Hand-over note after the visit to the indoor filming crew.

They want a bare frame for a 3-inch cinewhoop, a small ducted camera quadcopter flown close to people, indoors and outdoors. They fit their own motors, propellers, electronics and battery. They expect to take 5,000 frames a year.

What it must accept:
- Four motors of about 18 g, each on four M2 screws on a 12 mm circle, with three 1.6 mm leads. Each pulls up to 5 N. They hover near 30,000 rpm and run to 45,000.
- Propellers of 76.2 mm, guarded all round.
- A speed controller up to 46 mm square with a flight controller above it, on 20 x 20 mm (M2) or 30.5 x 30.5 mm (M3) holes.
- A video transmitter up to 30 x 34 mm, on 20 x 20 mm M2 holes.
- A flight camera 19 mm wide with a 14 mm lens and M2 side screws, tilting up at least 30 degrees.
- A battery and an action camera on top, 310 g together, held by 20 x 2 mm straps.

Limits: the frame goes into a case pocket of 220 x 250 x 40 mm and weighs no more than 220 g. Ready to fly, the craft is about 650 g.

Use: it brushes walls at 1 m/s and must fly on unharmed. They also want it to survive a 1.5 m fall onto a hard floor, ready to fly. Vibration must not spoil the footage. A broken propeller guard must be changed on location with one hand key, leaving motor and boards in place.

Cost aim: 15 euros in parts and bought items.

We are a general manufacturer with moulding presses, sheet and profile cutting, CNC machining, printing, bending and welding. Outside suppliers do castings, forgings, coatings and standard hardware.

## Design

**What the craft asks of its frame**

Nothing in this frame moves. It places four motors, guards four propellers and keeps the boards out of harm. Full thrust is 4 x 5 = 20 N. A wall met at 1 m/s brings 0.5 x 0.65 x 1² = 0.33 J. A 1.5 m fall brings 0.65 x 9.81 x 1.5 = 9.6 J, nearly thirty times as much, so cushioning that suits the wall will not settle the fall.

**Fitting a 46 mm board between four ducts**

A square rotor layout is the obvious start. At 96 x 96 mm, a corner of the 46 mm board lies 35 mm from the nearest rotor axis, inside a duct of 40 mm outer radius. I keep 96 mm fore and aft and spread the rotors to 124 mm across. The same corner is then 46 mm from the axis, which leaves 6 mm for cushioning.

A single thick plate would be simple, but the battery needs a deck above the boards. I use two plates, 28 mm apart, joined by posts into a shallow box. Posts of 30 mm would take the height from 39.5 to 41.5 mm and out of the case pocket.

Six posts stand along the body and two beside each duct. They are bought M3 standoffs, 5 mm across. The front centre post clears the largest board by 1 mm. The video transmitter sits behind the rear one, on its own hole pattern 53.5 mm aft of the middle.

**Plates: price against stiffness**

Carbon twill in epoxy is the natural sheet for this. Each plate needs a 190 x 218 mm blank, so a pair takes 0.083 m². At the 200 euros per square metre that I assume for carbon, the blanks alone cost over 16 euros, more than the whole aim. Phenolic laminate is cheap, routes cleanly and insulates the boards, but it is far less stiff and strong, and not fit to fly. I choose carbon for all the plates and miss the aim. Carbon conducts, so the crew must stand the boards on insulating spacers.

Both plates are drilled and routed flat in one set-up. At 5,000 a year a router needs no dedicated tooling. Most inside corners are at least 1.1 mm in radius, for a 2 mm cutter; only the camera slots need a finer one.

The bottom plate is 3 mm thick, since it carries the motors. Each pad is 17.5 mm across and hangs on three struts 6 mm wide, which leave the air a way out. The free length of a strut is 40.3 - 8.75 = 31.6 mm. Taken as a cantilever with a third of the thrust, it sees 1.67 x 31.6 / 9.0 mm³ = 5.9 MPa, against roughly 300 MPa for the carbon.

Stiffness is the harder matter. Hover is 30,000 / 60 = 500 Hz and full speed 750 Hz. In phenolic of 8 GPa, 2.5 mm thick, three struts 4.8 mm wide with both ends held would give about 57 N/mm. An 18 g motor would then bounce near 280 Hz, and every start and landing could pass through that resonance. Plain carbon twill of 50 GPa would lift it to about 700 Hz at best, since two of each pad's three struts run 30 degrees off the weave, where twill is much softer.

So the bottom plate is ordered with its layers turned, which makes it equally stiff all round, at about 40 GPa. Its struts of 6 x 3 mm give about 620 N/mm, and the motor bounces near 930 Hz, provided that the rings keep the strut ends from turning.

The top plate is 1.5 mm thick. Suppose 20 N presses midway between the centre posts, 61.5 mm apart. Beside the square central opening 2 x 11.5 = 23 mm of plate is left, and it sees 10 N x 30.75 mm / 8.6 mm³ = 36 MPa.

The camera hangs between two small side plates of the same 1.5 mm laminate, 19 mm apart. Their tabs stand in slots in both plates, so they need no screws of their own. An arc cut into the nose lets the lens tilt up by 35 degrees.

**Guards that lift out**

One moulding with all four ducts would save screws. It would also need a tool for a part over 180 x 210 mm, and one crack would scrap all four. I make one ABS duct and use it four times: 20,000 a year from one small injection mould. It drops in from above through the top plate and reaches 1.5 mm into the bottom plate, so the two plates locate it sideways.

The bore tapers by 0.55 degrees for release, from 78.1 mm at the top to 77.5 mm at the exit. The blade tips have 0.65 to 0.95 mm of air, depending on their height. The wall is 1.1 mm. The lip is hollow underneath, which saves about 3.6 g a duct (14 mm² x 250 mm of solid ABS).

Two M3 screws through the lip go into the posts below. At 0.12 N m each clamps with about 0.12 / (0.2 x 0.003) = 200 N, 13 to 14 MPa under the head, which ABS can bear. A nylon patch would use up that torque, so these screws are plain, with a drop of plastic-safe cyanoacrylate locker. The plate screws do have the patch and take 0.6 N m. All are M3 button heads with a 2 mm key.

The motor leads lie on the strut that points inboard. The duct has a taller notch there, open at the bottom, so it lifts off over the leads.

**Something soft outside**

The rings reach 47 mm from each rotor axis. A foam bumper round each pair of ducts reaches 51 mm, so a wall meets 4 mm of foam first. Crushed flat, that is a patch of 40 x 28 mm. At an assumed 0.25 MPa it pushes back with 280 N and takes about two thirds of 280 N x 4 mm, or 0.75 J. More foam would help in a fall, but a 25 mm wall makes the frame 254 mm wide, over the limit.

Cutting the foam from sheet would be cheap, but cannot give the hollow flank, the rebate over the bottom plate or the lead channels. I press closed-cell EVA in a mould. The bumper is the same fore and aft, so turned half round it serves the other side, and one mould makes all 10,000. A 4.5 mm way at each end lets a key reach a camera screw once the front duct is out.

**Assembly and service**

Posts go onto the bottom plate, screwed from below. Then come the camera plates, the bumpers pushed down over their posts, and the top plate with six screws. The ducts go in last with eight lip screws, so they also come out first.

**Check against the brief**

- Size: met, 198 x 226 x 39.5 mm. Thicker foam for the fall takes it to 220 x 248 x 39.5 mm at most, which all but fills the pocket.
- Mass: in doubt, between 202 and 229 g on estimate, depending mostly on how dense the foam comes out. Foam of 110 kg/m³ makes it about 218 g, before rings and foam grow. Whatever passes 220 g must come out of the middle of the top plate and the foam that faces the boards, since the bottom plate needs its stiffness and the rings their width. To be weighed.
- Motor, board and transmitter patterns: met. The 46 mm board has a 48 mm room, 12 mm high. Above that the foam leaves 36 mm, so a 36 mm flight controller has no play.
- Leads: met; three take 4.8 mm and the notch is 5 mm at its narrowest.
- Propellers: guarded all round, but free running isn't shown. There is 0.65 mm of tip clearance at the tightest level with the duct centred. Its play in the bottom plate can take up to 0.45 mm of that, and the motor's play on its screws 0.1 mm, which leaves 0.1 mm for errors of moulding and propeller. These must be added up at blade height, and the duct's fit in the bottom plate tightened if the tips can touch.
- Camera: met on paper, to be tested. The lens clears the nose arc up to 35 degrees. With posts of 25 mm a camera body 19 mm high and deep, pivoted at its centre, would touch the plates before 30. Half of the 28 mm posts is 14 mm, which clears that body's 13.4 mm half-diagonal.
- Thrust: met, 5.9 MPa in the struts.
- Payload: 36 MPa on paper, to be tested. The 20 x 2 mm strap passes a 2.25 mm gap beside the duct lip.
- Wall at 1 m/s: 0.33 J against 0.75 J, to be tested, since the foam's crushing stress is assumed. The foam also presses on the 1.1 mm duct wall, and how far that bends towards the blades has yet to be calculated. If it reaches them, the duct needs a thicker wall.
- Fall of 1.5 m: missed. On edge the foam takes under a tenth of the energy, and I expect a cracked ring. The top ring has only 1.4 mm between post hole and duct hole. The duct posts must stand further out, with rings and lips widened only round them to keep the strap gap, and the foam must be thicker, sized by drop tests within the 11 mm that the case leaves at each end. Even 15 mm of foam takes only 80 x 28 mm x 0.25 MPa x 15 mm x 2/3 = 5.6 J, so the carbon rings must bear the rest.
- Vibration up to 45,000 rpm: not shown, to be tested. The pads resonate near 930 x 60 = 56,000 rpm. That takes the rings as rigid, and any give in them lowers it. Were the strut ends free to turn, a quarter of the stiffness would be left and the resonance would sit near 28,000 rpm, close to hover. The twist of the rings must be worked out before release, and rings or struts stiffened if the resonance falls within the motors' range. What reaches the footage must be judged on film from test flights.
- Guard change: met, two screws and one 2 mm key, with a fresh drop of locker afterwards.
- Cost: missed with carbon plates, whose blanks alone pass 15 euros at my assumed price. One duct mould, one bumper mould and standard posts and screws hold down the rest. Question to the crew: may a carbon frame cost more, and how much?

One more load: 50 N of hand pressure on a single pad, as when a propeller is pressed on, puts 29 to 59 MPa into its struts, which the carbon bears. Struts of 4.8 x 2.5 mm in phenolic would see 53 to 105 MPa and could break.

I will not release plates for flight until they are cut with the wider rings and have passed the vibration and drop tests.

The changes for the fall, and any to mass, duct fit, duct wall or pad stiffness, are not in the model that follows. Next:

1. Place the duct posts and size rings, lips and foam. Work out the tip clearance, the bend of the duct wall and the twist of the rings. Then shake, drop and weigh a carbon set against 220 g, and film test flights. Holds up release.
2. Agree a price. Holds up release.

design.py (build123d, millimetres) builds the pieces and their assembly, and ends with product, the parts list, where each made piece names the folder of its shop programs. Its other words: bodies: what moves as one, the first standing still; joins: how the copies of a body hold; joints: a tree, each at 0 in the pose drawn; order: each copy with the way it comes from, and how far; carries: the load of its use; yearly: how many are made in a year; spec: the ratings, loads, sizes and flows of such a product; tools: tool points with their payload; tolerances: datums, sizes and fits that matter, by piece.

FILE: design.py
"""The bare 3-inch cinewhoop frame: plates, posts, ducts and bumpers. The nose points to -x."""

from math import cos, radians, sin, sqrt, tan

from build123d import *


# Rotor axes: 96 x 124, a diagonal of 157
ROTOR_X, ROTOR_Y = 48, 62
INNER_STRUT = 240  # heading of the strut that carries the motor leads, at the rear right rotor
STRUT_STEP = 120

# Screws: ISO 7380 M3 button heads. Plate screws have a nylon patch and take 0.6 N m.
# Lip screws bear on ABS, so they are plain and run in free: 0.12 N m clamps with 200 N, 14 MPa under the head.
# A drop of cyanoacrylate locker for plastics (Loctite 425) in the post holds each; anaerobic kinds crack ABS
THREAD, PITCH, TAP_DRILL = 3, 0.5, 2.5
HEAD_D, HEAD_H, HEAD_RIM, HEAD_FLAT, KEY_AF, KEY_DEPTH = 5.7, 1.65, 0.25, 2.6, 2, 1.1
PLATE_SCREW, LIP_SCREW = 8, 10  # lengths
M3_HOLE, M2_HOLE = 3.2, 2.2

# Posts: the trade's knurled M3 standoff, its length held to 0.05
POST_D, POST_L, POST_CHAMFER = 5, 28, 0.2
KNURL_TEETH, KNURL_DEPTH, PLAIN_END = 24, 0.15, 1.5
POST_THREAD, POST_MOUTH = 8, 3.3
DUCT_POST_R = 43.3  # a post stands under each lip screw, with 1.4 of plate between its hole and the duct
NOSE_POST, TAIL_POST = (-86, 15.5), (83.5, 15)
FRONT_POST_X, REAR_POST_X = -26.5, 35

BOTTOM_T, TOP_T, CAMERA_T = 3, 1.5, 1.5
BOTTOM_Z = HEAD_H  # the frame stands on the heads of its lower screws
BAY_Z = BOTTOM_Z + BOTTOM_T
TOP_Z = BAY_Z + POST_L
DECK_Z = TOP_Z + TOP_T

# Outline of both plates
RING_R, WAIST_R = 47, 5
RING_BORE_R = 40.3  # 0.3 over the duct's diameter in the top plate
SPINE_HALF, SPINE_ROOT_R = 19, 2.5
EAR_R = SPINE_HALF - NOSE_POST[1]
TAIL_X, TAIL_R = 87.5, 4
TOP_NOSE = (-77.5, 11)  # the arc that clears the lens: its deepest x and its radius
BOTTOM_NOSE = (-79, 12)
CORNER_R = 1.1  # least inside corner, for a 2 mm cutter

# Openings of both plates: centre x, length, width, corner radius
TAIL_SLOT = (73.5, 7, 23.5, 3)
SIDE_WINDOW_L, SIDE_WINDOW_SWEEP = 42, 13

# Openings of the top plate
FRONT_WINDOW = (-43.5, 21.5, 21.5, 2)
CENTRE_WINDOW = (0, 16, 16, CORNER_R)
REAR_WINDOW = (52.5, 19.5, 19.5, 2)
NOSE_SLOT = (-62, 4, 25, 1.8)
TOP_SIDE_WINDOW = (19.5, ROTOR_Y)  # from y to y, where the rings leave room
PETAL = [(10, 10.5), (13, 5.5), (20.5, 5.5), (31.5, 18.5), (17.5, 18.5)]
TRIANGLE_TIP, TRIANGLE_BASE, TRIANGLE_HALF, TRIANGLE_BOSS_R = 21, 31, 12, 5.5
STRAP_AT, STRAP_L, STRAP_W = (45.5, 16), 26, 4.5

# Openings of the bottom plate
CAMERA_WINDOW = (-49, 23, 22, 4)
STACK_WINDOW = (0, 12, 12, 3)
VENT, VENT_R = [(8.5, 3), (23, 3), (23, 12), (17.5, 12)], 2
BELLY_STRAP_Y, BELLY_STRAP_L, BELLY_STRAP_W = 18, 21, 3
BOTTOM_SIDE_WINDOW = (23.5, 37)
WAIST_SLOT_W, WAIST_SLOT_L = 4, 24  # lightens the plate where two rings merge
STACK_SMALL, STACK_LARGE = 20, 30.5  # flight stack patterns for M2 and M3
VIDEO_X = 53.5  # a video transmitter of up to 30 x 34 stands here, on the 20 x 20 pattern
VIDEO_WINDOW = (VIDEO_X, 19.5, 19.5, 6)

# Motor seat: four M2 on a 12 mm circle, for 1407 and 1507 motors
PAD_D, PAD_BORE, MOTOR_PCD = 17.5, 5.5, 12
STRUT_W, STRUT_ROOT_R = 6, 3

# Camera plates: two M2 screws clamp a 19 mm micro camera between them, and it is tilted by hand against their friction.
# They are as high as the posts, so that the top plate bears on their shoulders.
CAMERA_GAP = 19
CAMERA_Y = (CAMERA_GAP + CAMERA_T) / 2
CAMERA_FRONT, CAMERA_BACK = -81, -61.5
CAMERA_PIVOT_X, CAMERA_PIVOT_Z = -72.5, POST_L / 2  # a 14 mm lens tilts up by 35 degrees in the nose arc
TAB_X, TAB_L, TAB_LEAD = -73, 9, 0.3
TAB_PLAY, RELIEF_D, RELIEF_OUT = 0.1, 1.2, 0.6

# Duct, for a 76.2 mm propeller; its z = 0 is the upper face of the top plate
BORE_D, DRAFT = 77.5, 0.55  # at the exit; 78 where the blades run
BORE_R = BORE_D / 2
DUCT_WALL = 1.1
DUCT_DEPTH = TOP_T + POST_L + BOTTOM_T / 2
RIM_Z = 0.8  # the lip's rim stands clear of the plate
MOUTH_R = BORE_R + (DUCT_DEPTH + RIM_Z) * tan(radians(DRAFT))
LIP_R, LIP_H, LIP_ROUND = 46, 5.2, 3.2
SEAT_Z, SEAT_D = 3.7, 6.2
LIP_HOLE, BOSS_D, PIN_TAPER = 3.3, 7.8, 0.1
FOOT_RIB_W, FOOT_INSET = 1.2, 0.3  # the duct stands on its two bosses and one rib
DUCT_LEAD = 0.4  # lead-in on its lower edge
NOTCH_W, NOTCH_H, NOTCH_R, NOTCH_DRAFT = 8.7, 2.1, 0.5, 4  # over each strut
LEAD_NOTCH_W, LEAD_NOTCH_H = 5.5, 3.7  # for the motor leads

# Bumper: EVA too thick for the steel-rule die, so it is pressed in a mould
FOAM_R, FOAM_HOLLOW, FOAM_WAIST_R = 51, 0.8, 3
FOAM_SKIRT = BOTTOM_T / 2  # it reaches down over the edge of the lower rings
SKIRT_PLAY, SKIRT_END_Y = 0.4, 23  # clear of the rings, and short of the spine
FOAM_STRETCH = 0.2  # it sleeves the ducts, so that a knock crushes its whole wall of 11
FOAM_BORE_R = BORE_R + DUCT_WALL - FOAM_STRETCH
FOAM_GRIP, GRIP_MOUTH_R = 1, 1  # a slot grips each post, by 1 at its foot
WEB_W, WAIST_POCKET_W, WAIST_POCKET_R = 6, 34, 3  # between its ducts, where no knock comes, it is cored out to a web
BAY_W = 36  # between the bumpers' flat inner sides, which leave the strap slots open
STACK_ROOM, STACK_ROOM_H, STACK_ROOM_R = 48, 12, 3  # for a speed controller of up to 46 x 46
KEY_WAY_D = 4.5  # with a front duct lifted out, an M2 camera screw and its key pass through the foam
CHANNEL_W, CHANNEL_H, CHANNEL_DRAFT = 6, 2.5, 10  # for the motor leads

QUADRANTS = [(1, 1), (-1, 1), (1, -1), (-1, -1)]  # rear right, front right, rear left, front left
ON_FLOOR = (Align.CENTER, Align.CENTER, Align.MIN)


def polar(radius, angle):
    return radius * cos(radians(angle)), radius * sin(radians(angle))


def four(x, y):
    return [(sx * x, sy * y) for sx, sy in QUADRANTS]


def at_stations(points):
    """Points given about one rotor axis, repeated at all four."""
    return [tuple((station * Pos(*point)).position)[:2] for station in STATIONS for point in points]


# A station is a rotor axis, with its x along the inner strut.
ROTORS = four(ROTOR_X, ROTOR_Y)
STATIONS = [Location(Plane(rotor, x_dir=way, z_dir=(0, 0, 1))) for rotor, way in zip(ROTORS, four(*polar(1, INNER_STRUT)))]
LIP_HOLES = [polar(DUCT_POST_R, angle) for angle in (STRUT_STEP, -STRUT_STEP)]
DUCT_POSTS = at_stations(LIP_HOLES)
END_POSTS = [(x, side * y) for x, y in (NOSE_POST, TAIL_POST) for side in (1, -1)]
BODY_POSTS = END_POSTS + [(FRONT_POST_X, 0), (REAR_POST_X, 0)]
POSTS = BODY_POSTS + DUCT_POSTS
MOTOR_HOLES = at_stations([polar(MOTOR_PCD / 2, angle) for angle in range(45, 360, 90)])
M2_STACK_HOLES, M3_STACK_HOLES = (four(pitch / 2, pitch / 2) for pitch in (STACK_SMALL, STACK_LARGE))
VIDEO_HOLES = [(VIDEO_X + x, y) for x, y in M2_STACK_HOLES]


def figure_of_eight(ring_r, waist_r):
    """The outline round a front and a rear duct."""
    waist_y = sqrt((ring_r + waist_r) ** 2 - ROTOR_X**2)
    x, y = ROTOR_X * waist_r / (ring_r + waist_r), waist_y * ring_r / (ring_r + waist_r)
    with BuildSketch() as eight:
        with BuildLine():
            for side in (1, -1):
                ThreePointArc((side * x, -side * y), (side * (ROTOR_X + ring_r), 0), (side * x, side * y))
                ThreePointArc((side * x, side * y), (0, side * (waist_y - waist_r)), (-side * x, side * y))
        make_face()
    return eight.sketch


def spine(nose_x, nose_r):
    """The middle of a plate: a square tail, and at the nose an arc whose straight flanks run out into two ears."""
    ear, arc = Vector(NOSE_POST), Vector(nose_x - nose_r, 0)
    span = ear - arc
    flank = sqrt(span.length**2 - (nose_r + EAR_R) ** 2)
    across = (span * (nose_r + EAR_R) + Vector(span.Y, -span.X) * flank) / span.length**2
    with BuildSketch() as middle:
        with BuildLine():
            side = Line((ear.X, SPINE_HALF), (TAIL_X - TAIL_R, SPINE_HALF))
            corner = RadiusArc(side @ 1, (TAIL_X, SPINE_HALF - TAIL_R), TAIL_R)
            Line(corner @ 1, (TAIL_X, 0))
            ThreePointArc(side @ 0, (ear.X - EAR_R, ear.Y), ear - across * EAR_R)
            Line(ear - across * EAR_R, arc + across * nose_r)
            RadiusArc(arc + across * nose_r, (nose_x, 0), nose_r)
            mirror(about=Plane.XZ)
        make_face()
    return middle.sketch


def side_window(base_y, end_y):
    """The opening between spine, front ring and rear ring."""
    with BuildSketch() as window:
        with Locations((0, base_y)):
            RectangleRounded(SIDE_WINDOW_L, ROTOR_Y - base_y, SIDE_WINDOW_SWEEP, align=(Align.CENTER, Align.MIN))
        with Locations((0, ROTOR_Y)):
            add(figure_of_eight(RING_R, WAIST_R), mode=Mode.SUBTRACT)
        Rectangle(2 * SIDE_WINDOW_L, 2 * end_y, mode=Mode.INTERSECT)
        corners = window.vertices().sort_by(Axis.X)
        fillet([corners[0], corners[-1], *corners.filter_by_position(Axis.Y, end_y - 0.01, end_y + 0.01)], CORNER_R)
    return window.sketch


def plate_blank(nose, side_span, windows):
    """What both plates share: four rings on a spine, side windows, windows on the centre line and slots for the camera plates."""
    with BuildSketch() as blank:
        add(spine(*nose))
        Rectangle(2 * ROTOR_X, 2 * ROTOR_Y)
        with Locations((0, ROTOR_Y), (0, -ROTOR_Y)):
            add(figure_of_eight(RING_R, WAIST_R))
        root_x = ROTOR_X + sqrt(RING_R**2 - (ROTOR_Y - SPINE_HALF) ** 2)
        fillet([blank.vertices().sort_by_distance(root)[0] for root in four(root_x, SPINE_HALF)], SPINE_ROOT_R)
        with PolarLocations(0, 2):
            add(side_window(*side_span), mode=Mode.SUBTRACT)
        for x, length, width, radius in windows:
            with Locations((x, 0)):
                RectangleRounded(length, width, radius, mode=Mode.SUBTRACT)
        with Locations((TAB_X, CAMERA_Y), (TAB_X, -CAMERA_Y)):
            Rectangle(TAB_L + TAB_PLAY - RELIEF_D, CAMERA_T + TAB_PLAY, mode=Mode.SUBTRACT)
            with GridLocations(TAB_L + TAB_PLAY - RELIEF_D, 0, 2, 1):
                SlotOverall(CAMERA_T + TAB_PLAY + 2 * RELIEF_OUT, RELIEF_D, rotation=90, mode=Mode.SUBTRACT)
    return blank.sketch


def four_openings(corners, radius):
    """A polygon with round corners, mirrored into all four quadrants."""
    with BuildSketch() as openings:
        Polygon(*corners, align=None)
        fillet(openings.vertices(), radius)
        mirror(about=Plane.XZ)
        mirror(about=Plane.YZ)
    return openings.sketch


def make_top_plate():
    with BuildSketch() as triangle:
        Polygon((TRIANGLE_TIP, 0), (TRIANGLE_BASE, -TRIANGLE_HALF), (TRIANGLE_BASE, TRIANGLE_HALF), align=None)
        with Locations((REAR_POST_X, 0)):
            Circle(TRIANGLE_BOSS_R, mode=Mode.SUBTRACT)
        fillet(triangle.vertices(), CORNER_R)
    with BuildPart() as plate:
        with BuildSketch():
            add(plate_blank(TOP_NOSE, TOP_SIDE_WINDOW, [NOSE_SLOT, FRONT_WINDOW, CENTRE_WINDOW, REAR_WINDOW, TAIL_SLOT]))
            add(four_openings(PETAL, CORNER_R), mode=Mode.SUBTRACT)
            add(triangle.sketch, mode=Mode.SUBTRACT)
            with Locations(*four(*STRAP_AT)):
                RectangleRounded(STRAP_L, STRAP_W, CORNER_R, mode=Mode.SUBTRACT)
        extrude(amount=TOP_T)
        with Locations(*ROTORS):
            Hole(RING_BORE_R)
        with Locations(*POSTS):
            Hole(M3_HOLE / 2)
    return plate.part


def air_ways():
    """The three openings between the struts of one motor pad."""
    with BuildSketch() as ways:
        Circle(RING_BORE_R)
        Circle(PAD_D / 2, mode=Mode.SUBTRACT)
        with PolarLocations(0, 3):
            Rectangle(RING_R, STRUT_W, align=(Align.MIN, Align.CENTER), mode=Mode.SUBTRACT)
        fillet([v for v in ways.vertices() if Vector(v).length < PAD_D], STRUT_ROOT_R)
        fillet([v for v in ways.vertices() if Vector(v).length > PAD_D], CORNER_R)
    return ways.sketch


def make_bottom_plate():
    with BuildPart() as plate:
        with BuildSketch():
            add(plate_blank(BOTTOM_NOSE, BOTTOM_SIDE_WINDOW, [CAMERA_WINDOW, STACK_WINDOW, VIDEO_WINDOW, TAIL_SLOT]))
            add(four_openings(VENT, VENT_R), mode=Mode.SUBTRACT)
            with Locations((0, BELLY_STRAP_Y), (0, -BELLY_STRAP_Y)):
                RectangleRounded(BELLY_STRAP_L, BELLY_STRAP_W, CORNER_R, mode=Mode.SUBTRACT)
            with Locations((0, ROTOR_Y), (0, -ROTOR_Y)):
                RectangleRounded(WAIST_SLOT_W, WAIST_SLOT_L, CORNER_R, mode=Mode.SUBTRACT)
            with Locations(*STATIONS):
                add(air_ways(), mode=Mode.SUBTRACT)
        extrude(amount=BOTTOM_T)
        with Locations(*ROTORS):
            Hole(PAD_BORE / 2)
        with Locations(*POSTS, *M3_STACK_HOLES):
            Hole(M3_HOLE / 2)
        with Locations(*MOTOR_HOLES, *M2_STACK_HOLES, *VIDEO_HOLES):
            Hole(M2_HOLE / 2)
    return plate.part


def make_camera_plate():
    """It lies flat: x as in the frame, from the middle of its tabs; y up from the bottom plate."""
    with BuildPart() as plate:
        with BuildSketch():
            with Locations((CAMERA_FRONT - TAB_X, 0)):
                Rectangle(CAMERA_BACK - CAMERA_FRONT, POST_L, align=Align.MIN)
            with Locations((0, -BOTTOM_T)):
                Rectangle(TAB_L, BOTTOM_T + POST_L + TOP_T, align=(Align.CENTER, Align.MIN))
            # Reliefs at the roots of the tabs
            with Locations((0, POST_L / 2)), GridLocations(TAB_L + RELIEF_D, POST_L, 2, 2):
                Circle(RELIEF_D / 2, mode=Mode.SUBTRACT)
        extrude(amount=CAMERA_T)
        # Lead-ins all round the tips of the tabs
        tips = plate.edges().group_by(Axis.Y)
        chamfer(tips[0] + tips[-1], TAB_LEAD)
        with Locations((CAMERA_PIVOT_X - TAB_X, CAMERA_PIVOT_Z)):
            Hole(M2_HOLE / 2)
    return plate.part


def lip_section(inset):
    """The section of the rolled lip, or with an inset that of the groove under it."""
    with BuildSketch() as section:
        with Locations((MOUTH_R + inset, RIM_Z)):
            Trapezoid(LIP_R - MOUTH_R - 2 * inset, LIP_H - RIM_Z - inset, 90 - DRAFT, align=Align.MIN)
        fillet(section.vertices().group_by(Axis.Y)[-1], LIP_ROUND - inset)
    return section.sketch


def duct_groove():
    # The hollow under the lip, broken by two solid bosses that bear the screws and by one rib
    with BuildPart() as groove:
        with BuildSketch(Plane.XZ):
            add(lip_section(DUCT_WALL))
        revolve(axis=Axis.Z)
        with Locations((0, 0, RIM_Z)), Locations(*LIP_HOLES):
            Cone(BOSS_D / 2, BOSS_D / 2 + PIN_TAPER, LIP_H, align=ON_FLOOR, mode=Mode.SUBTRACT)
        with BuildSketch(Plane.YZ):
            Polygon(
                (-FOOT_RIB_W / 2, RIM_Z), (FOOT_RIB_W / 2, RIM_Z),
                (FOOT_RIB_W / 2 + PIN_TAPER, LIP_H), (-FOOT_RIB_W / 2 - PIN_TAPER, LIP_H), align=None,
            )
        extrude(amount=LIP_R, mode=Mode.SUBTRACT)
    return groove.part


def duct_feet():
    # The bosses and the rib, where they reach below the lip's rim
    with BuildSketch() as feet:
        with Locations(*LIP_HOLES):
            Circle(BOSS_D / 2)
        Rectangle(LIP_R, FOOT_RIB_W, align=(Align.MIN, Align.CENTER))
        Circle(LIP_R - FOOT_INSET, mode=Mode.INTERSECT)
        Circle(MOUTH_R + FOOT_INSET, mode=Mode.SUBTRACT)
    return feet.sketch


def duct_notches():
    """A notch over each strut, and a taller one for the motor leads."""
    notches = [(angle, NOTCH_W, NOTCH_H) for angle in range(0, 360, STRUT_STEP)] + [(0, LEAD_NOTCH_W, LEAD_NOTCH_H)]
    with BuildPart() as cuts:
        for angle, width, height in notches:
            with BuildSketch(Plane((*polar(BORE_R / 2, angle), -DUCT_DEPTH), x_dir=polar(1, angle + 90), z_dir=polar(1, angle))) as notch:
                Trapezoid(width, height, 90 - NOTCH_DRAFT, align=(Align.CENTER, Align.MIN))
                fillet(notch.vertices().group_by(Axis.Y)[-1], NOTCH_R)
            extrude(amount=LIP_R - BORE_R / 2)
    return cuts.part


def make_duct():
    skin_r = BORE_R + DUCT_WALL
    with BuildPart() as duct:
        with BuildSketch(Plane.XZ):
            Polygon(
                (BORE_R, -DUCT_DEPTH), (skin_r - DUCT_LEAD, -DUCT_DEPTH), (skin_r, 2 * DUCT_LEAD - DUCT_DEPTH),
                (MOUTH_R + DUCT_WALL, RIM_Z), (MOUTH_R, RIM_Z), align=None,
            )
            add(lip_section(0))
        revolve(axis=Axis.Z)
        add(duct_groove(), mode=Mode.SUBTRACT)
        extrude(duct_feet(), RIM_Z)
        with Locations(*LIP_HOLES):
            Cone(LIP_HOLE / 2, LIP_HOLE / 2 + PIN_TAPER, SEAT_Z, align=ON_FLOOR, mode=Mode.SUBTRACT)
            with Locations((0, 0, SEAT_Z)):
                Cone(SEAT_D / 2, SEAT_D / 2 + PIN_TAPER, HEAD_H, align=ON_FLOOR, mode=Mode.SUBTRACT)
        add(duct_notches(), mode=Mode.SUBTRACT)
    return duct.part


# The two stations of the right bumper, about its own middle
BUMPER_STATIONS = [Pos(0, -ROTOR_Y) * station for station in STATIONS[:2]]


def bumper_skin():
    """The bumper's outer form, with its hollow flank and the room that it leaves for the bay; z = 0 is the upper face of the bottom plate."""
    with BuildPart() as skin:
        for z, hollow in ((-FOAM_SKIRT, 0), ((POST_L - FOAM_SKIRT) / 2, FOAM_HOLLOW), (POST_L, 0)):
            with BuildSketch(Plane.XY.offset(z)):
                add(figure_of_eight(FOAM_R - hollow, FOAM_WAIST_R + hollow))
        loft()
        with Locations((0, -ROTOR_Y)):
            Box(2 * (ROTOR_X + FOAM_R), BAY_W, 3 * POST_L, mode=Mode.SUBTRACT)
        with BuildSketch(Plane((0, -ROTOR_Y, STACK_ROOM_H))):
            RectangleRounded(STACK_ROOM, STACK_ROOM, STACK_ROOM_R)
        extrude(amount=-POST_L, mode=Mode.SUBTRACT)
        # A key way at each end, so that one bumper serves both sides
        with BuildSketch(Plane.XZ):
            with Locations((CAMERA_PIVOT_X, CAMERA_PIVOT_Z), (-CAMERA_PIVOT_X, CAMERA_PIVOT_Z)):
                Circle(KEY_WAY_D / 2)
        extrude(amount=ROTOR_Y, mode=Mode.SUBTRACT)
    return skin.part


def bumper_bores():
    # The room for two ducts, with a slot for each post and a pocket on each side of the web
    with BuildPart() as bores:
        for station in BUMPER_STATIONS:
            for z in (0, POST_L):
                grow = z * tan(radians(DRAFT))
                with BuildSketch(Plane(station).offset(z)) as bore:
                    Circle(FOAM_BORE_R + grow)
                    with PolarLocations(DUCT_POST_R - POST_D / 2, 2, STRUT_STEP, 2 * STRUT_STEP):
                        SlotCenterToCenter(POST_D, POST_D - FOAM_GRIP + 2 * grow)
                    fillet([v for v in bore.vertices() if v.X < 0 and Vector(v).length < DUCT_POST_R], GRIP_MOUTH_R)
            loft(ruled=True)
        for side in (1, -1):
            for z in (0, POST_L):
                grow = z * tan(radians(DRAFT))
                with BuildSketch(Plane((side * (WEB_W + ROTOR_X) / 2, 0, z))):
                    RectangleRounded(ROTOR_X + 2 * grow, WAIST_POCKET_W + 2 * grow, WAIST_POCKET_R + grow)
            loft(ruled=True)
    return bores.part


def bumper_seat():
    # The rebate for the bottom plate, and the ways of the motor leads under the foam
    with BuildPart() as seat:
        with BuildSketch():
            add(figure_of_eight(RING_R + SKIRT_PLAY, WAIST_R - SKIRT_PLAY))
            with Locations((0, -ROTOR_Y)):
                Rectangle(2 * (ROTOR_X + FOAM_R), 2 * SKIRT_END_Y)
                Rectangle(2 * ROTOR_X, 2 * ROTOR_Y)
        extrude(amount=-BOTTOM_T)
        for station in BUMPER_STATIONS:
            with BuildSketch(Plane(station * Plane.YZ.location)):
                Trapezoid(CHANNEL_W, CHANNEL_H, 90 - CHANNEL_DRAFT, align=(Align.CENTER, Align.MIN))
            extrude(amount=FOAM_R + 1)
    return seat.part


def make_bumper():
    with BuildPart() as bumper:
        add(bumper_skin())
        add(bumper_seat(), mode=Mode.SUBTRACT)
        add(bumper_bores(), mode=Mode.SUBTRACT)
    return bumper.part


def make_post():
    """A bought standoff, tapped M3 at both ends."""
    with BuildPart() as post:
        Cylinder(POST_D / 2, POST_L, align=ON_FLOOR)
        chamfer(post.edges().filter_by(GeomType.CIRCLE), POST_CHAMFER)
        # Its fine diamond knurl is drawn as a straight one
        with BuildSketch(Plane.XY.offset(PLAIN_END)):
            with PolarLocations(POST_D / 2, KNURL_TEETH):
                RegularPolygon(KNURL_DEPTH, 4)
        extrude(amount=POST_L - 2 * PLAIN_END, mode=Mode.SUBTRACT)
        Hole(TAP_DRILL / 2)
        with Locations(Rot(180, 0, 0), Pos(0, 0, POST_L)):
            CounterSinkHole(THREAD / 2, POST_MOUTH / 2, POST_THREAD, 90)
    return post.part


def make_screw(length):
    tip = 0.7 * PITCH
    with BuildPart() as screw:
        with BuildSketch(Plane.XZ):
            with BuildLine():
                Polyline(
                    (HEAD_FLAT / 2, HEAD_H), (0, HEAD_H), (0, -length), (THREAD / 2 - tip, -length),
                    (THREAD / 2, tip - length), (THREAD / 2, 0), (HEAD_D / 2, 0), (HEAD_D / 2, HEAD_RIM),
                )
                RadiusArc((HEAD_D / 2, HEAD_RIM), (HEAD_FLAT / 2, HEAD_H), -THREAD)
            make_face()
        revolve(axis=Axis.Z)
        with BuildSketch(Plane.XY.offset(HEAD_H)):
            RegularPolygon(KEY_AF / 2, 6, major_radius=False)
        extrude(amount=-KEY_DEPTH, mode=Mode.SUBTRACT)
    return screw.part


if __name__ == "__main__":
    camera_plate, duct, bumper, post = make_camera_plate(), make_duct(), make_bumper(), make_post()
    plate_screw, lip_screw = make_screw(PLATE_SCREW), make_screw(LIP_SCREW)
    assembly = Compound(children=[
        Pos(0, 0, BOTTOM_Z) * make_bottom_plate(),  # Bottom plate-1
        Pos(0, 0, TOP_Z) * make_top_plate(),  # Top plate-1
        *[Pos(TAB_X, side * CAMERA_Y + CAMERA_T / 2, BAY_Z) * Rot(90, 0, 0) * camera_plate for side in (1, -1)],  # Camera plate
        *[Pos(0, 0, DECK_Z) * station * duct for station in STATIONS],  # Duct
        *[Rot(0, 0, angle) * Pos(0, ROTOR_Y, BAY_Z) * bumper for angle in (0, 180)],  # Bumper
        *[Pos(x, y, BAY_Z) * post for x, y in POSTS],  # Post
        *[Pos(x, y, BOTTOM_Z) * Rot(180, 0, 0) * plate_screw for x, y in POSTS],  # Plate screw
        *[Pos(x, y, DECK_Z) * plate_screw for x, y in BODY_POSTS],  # Plate screw
        *[Pos(x, y, DECK_Z + SEAT_Z) * lip_screw for x, y in DUCT_POSTS],  # Lip screw
    ])


def copies(name, count, first=1):
    return [f"{name}-{k}" for k in range(first, first + count)]


UP, DOWN = [0, 0, 1], [0, 0, -1]
OUTER_POSTS = END_POSTS + DUCT_POSTS  # the holes of the two centre posts are the plates' datums
BOARD_HOLES = M3_STACK_HOLES + M2_STACK_HOLES + VIDEO_HOLES
SLOT_WALLS = [side * CAMERA_Y + wall * (CAMERA_T + TAB_PLAY) / 2 for side, wall in QUADRANTS]
THRUST = 5  # newtons, of one 1507 motor with a 3-inch propeller
CARBON = "#666667 plastic"
SHEET = "3K carbon twill in epoxy"  # the bottom plate's layers are turned, so that it is equally stiff all round

product = {
    "name": "3-inch cinewhoop FPV drone frame",
    "yearly": 5000,
    "pieces": {
        "Bottom plate": {"folder": "bottom_plate", "material": SHEET, "finish": CARBON},
        "Top plate": {"folder": "top_plate", "material": SHEET, "finish": CARBON},
        "Camera plate": {"folder": "camera_plate", "material": SHEET, "finish": CARBON},
        "Duct": {"folder": "duct", "material": "ABS", "finish": "#b035cc plastic"},
        "Bumper": {"folder": "bumper", "material": "foam", "finish": "black foam"},
        "Post": {
            "bought": f"knurled round standoff M{THREAD} x {POST_L}, {POST_D} across, female at both ends",
            "material": "aluminium 6061-T6", "finish": "#262628 anodised", "grams": 1.0,
            "threads": [
                {"male": False, "d": THREAD, "pitch": PITCH, "from": [0, 0, 0], "to": [0, 0, POST_THREAD]},
                {"male": False, "d": THREAD, "pitch": PITCH, "from": [0, 0, POST_L], "to": [0, 0, POST_L - POST_THREAD]},
            ],
        },
        "Plate screw": {"bought": f"ISO7380 M{THREAD}x{PLATE_SCREW} with nylon patch", "finish": "stainless steel"},
        "Lip screw": {"bought": f"ISO7380 M{THREAD}x{LIP_SCREW}", "finish": "stainless steel"},
    },
    "bodies": {"frame": ["Bottom plate-1"]},
    "joins": [  # the foam's slots are narrower than the posts that they grip
        [f"Bumper-{1 if y > 0 else 2}", post, "clamp"]
        for post, (_, y) in zip(copies("Post", len(DUCT_POSTS), len(BODY_POSTS) + 1), DUCT_POSTS)
    ],
    "joints": [],
    "order": [
        {"put": ["Bottom plate-1"]},
        {"put": copies("Post", len(POSTS)), "from": UP, "travel": 10},
        {"put": copies("Plate screw", len(POSTS)), "from": DOWN, "travel": 12},
        {"put": copies("Camera plate", 2), "from": UP, "travel": 35},
        {"put": copies("Bumper", 2), "from": UP, "travel": 35},
        {"put": ["Top plate-1"], "from": UP, "travel": 10},
        {"put": copies("Plate screw", len(BODY_POSTS), len(POSTS) + 1), "from": UP, "travel": 12},
        {"put": copies("Duct", len(ROTORS)), "from": UP, "travel": 38},
        {"put": copies("Lip screw", len(DUCT_POSTS)), "from": UP, "travel": 16},
    ],
    "tolerances": {
        "Bottom plate": {
            "general": "ISO 2768-mK", "datums": [[FRONT_POST_X, POST_D, BOTTOM_T], [FRONT_POST_X, 0, 0], [REAR_POST_X, 0, 0]],
            "features": [{"at": [x, y, BOTTOM_T / 2], "position": 0.1} for x, y in OUTER_POSTS + MOTOR_HOLES + BOARD_HOLES]
            + [{"at": [TAB_X, y, BOTTOM_T / 2], "place": TAB_PLAY / 2} for y in SLOT_WALLS],
        },
        "Top plate": {
            "general": "ISO 2768-mK", "datums": [[FRONT_POST_X, POST_D, 0], [FRONT_POST_X, 0, 0], [REAR_POST_X, 0, 0]],
            "features": [{"at": [x, y, TOP_T / 2], "position": 0.1} for x, y in OUTER_POSTS + ROTORS]
            + [{"at": [TAB_X, y, TOP_T / 2], "place": TAB_PLAY / 2} for y in SLOT_WALLS],
        },
        "Camera plate": {
            "general": "ISO 2768-mK", "datums": [[TAB_L, 0, CAMERA_T / 2]],
            "features": [{"at": [TAB_L, POST_L, CAMERA_T / 2], "place": 0.05}],
        },
    },
    "tools": [{"on": "Top plate-1", "at": [TRIANGLE_TIP / 2, 0, DECK_Z], "payload_kg": 0.31}],  # battery and action camera
    "carries": [{"on": ["Top plate-1"], "newtons": len(ROTORS) * THRUST}],  # the most that full thrust presses the payload on with
    "spec": {
        "grams": 218,
        "size": [2 * (ROTOR_X + FOAM_R), 2 * (ROTOR_Y + FOAM_R), DECK_Z + SEAT_Z + HEAD_H],
        "use": "outdoor", "drop_mm": 1500,
        "rpm": 30000,  # the owner's motors in hover; they sweep from idle to 45,000
        "mates": [["Bottom plate-1", f"holes {STACK_SMALL}"], ["Bottom plate-1", f"holes {STACK_LARGE}"], ["Bottom plate-1", f"PCD {MOTOR_PCD}"]],
        "loads": [{"on": "Bottom plate-1", "newtons": THRUST, "way": DOWN, "at": [x, y, BAY_Z]} for x, y in ROTORS],
    },
}
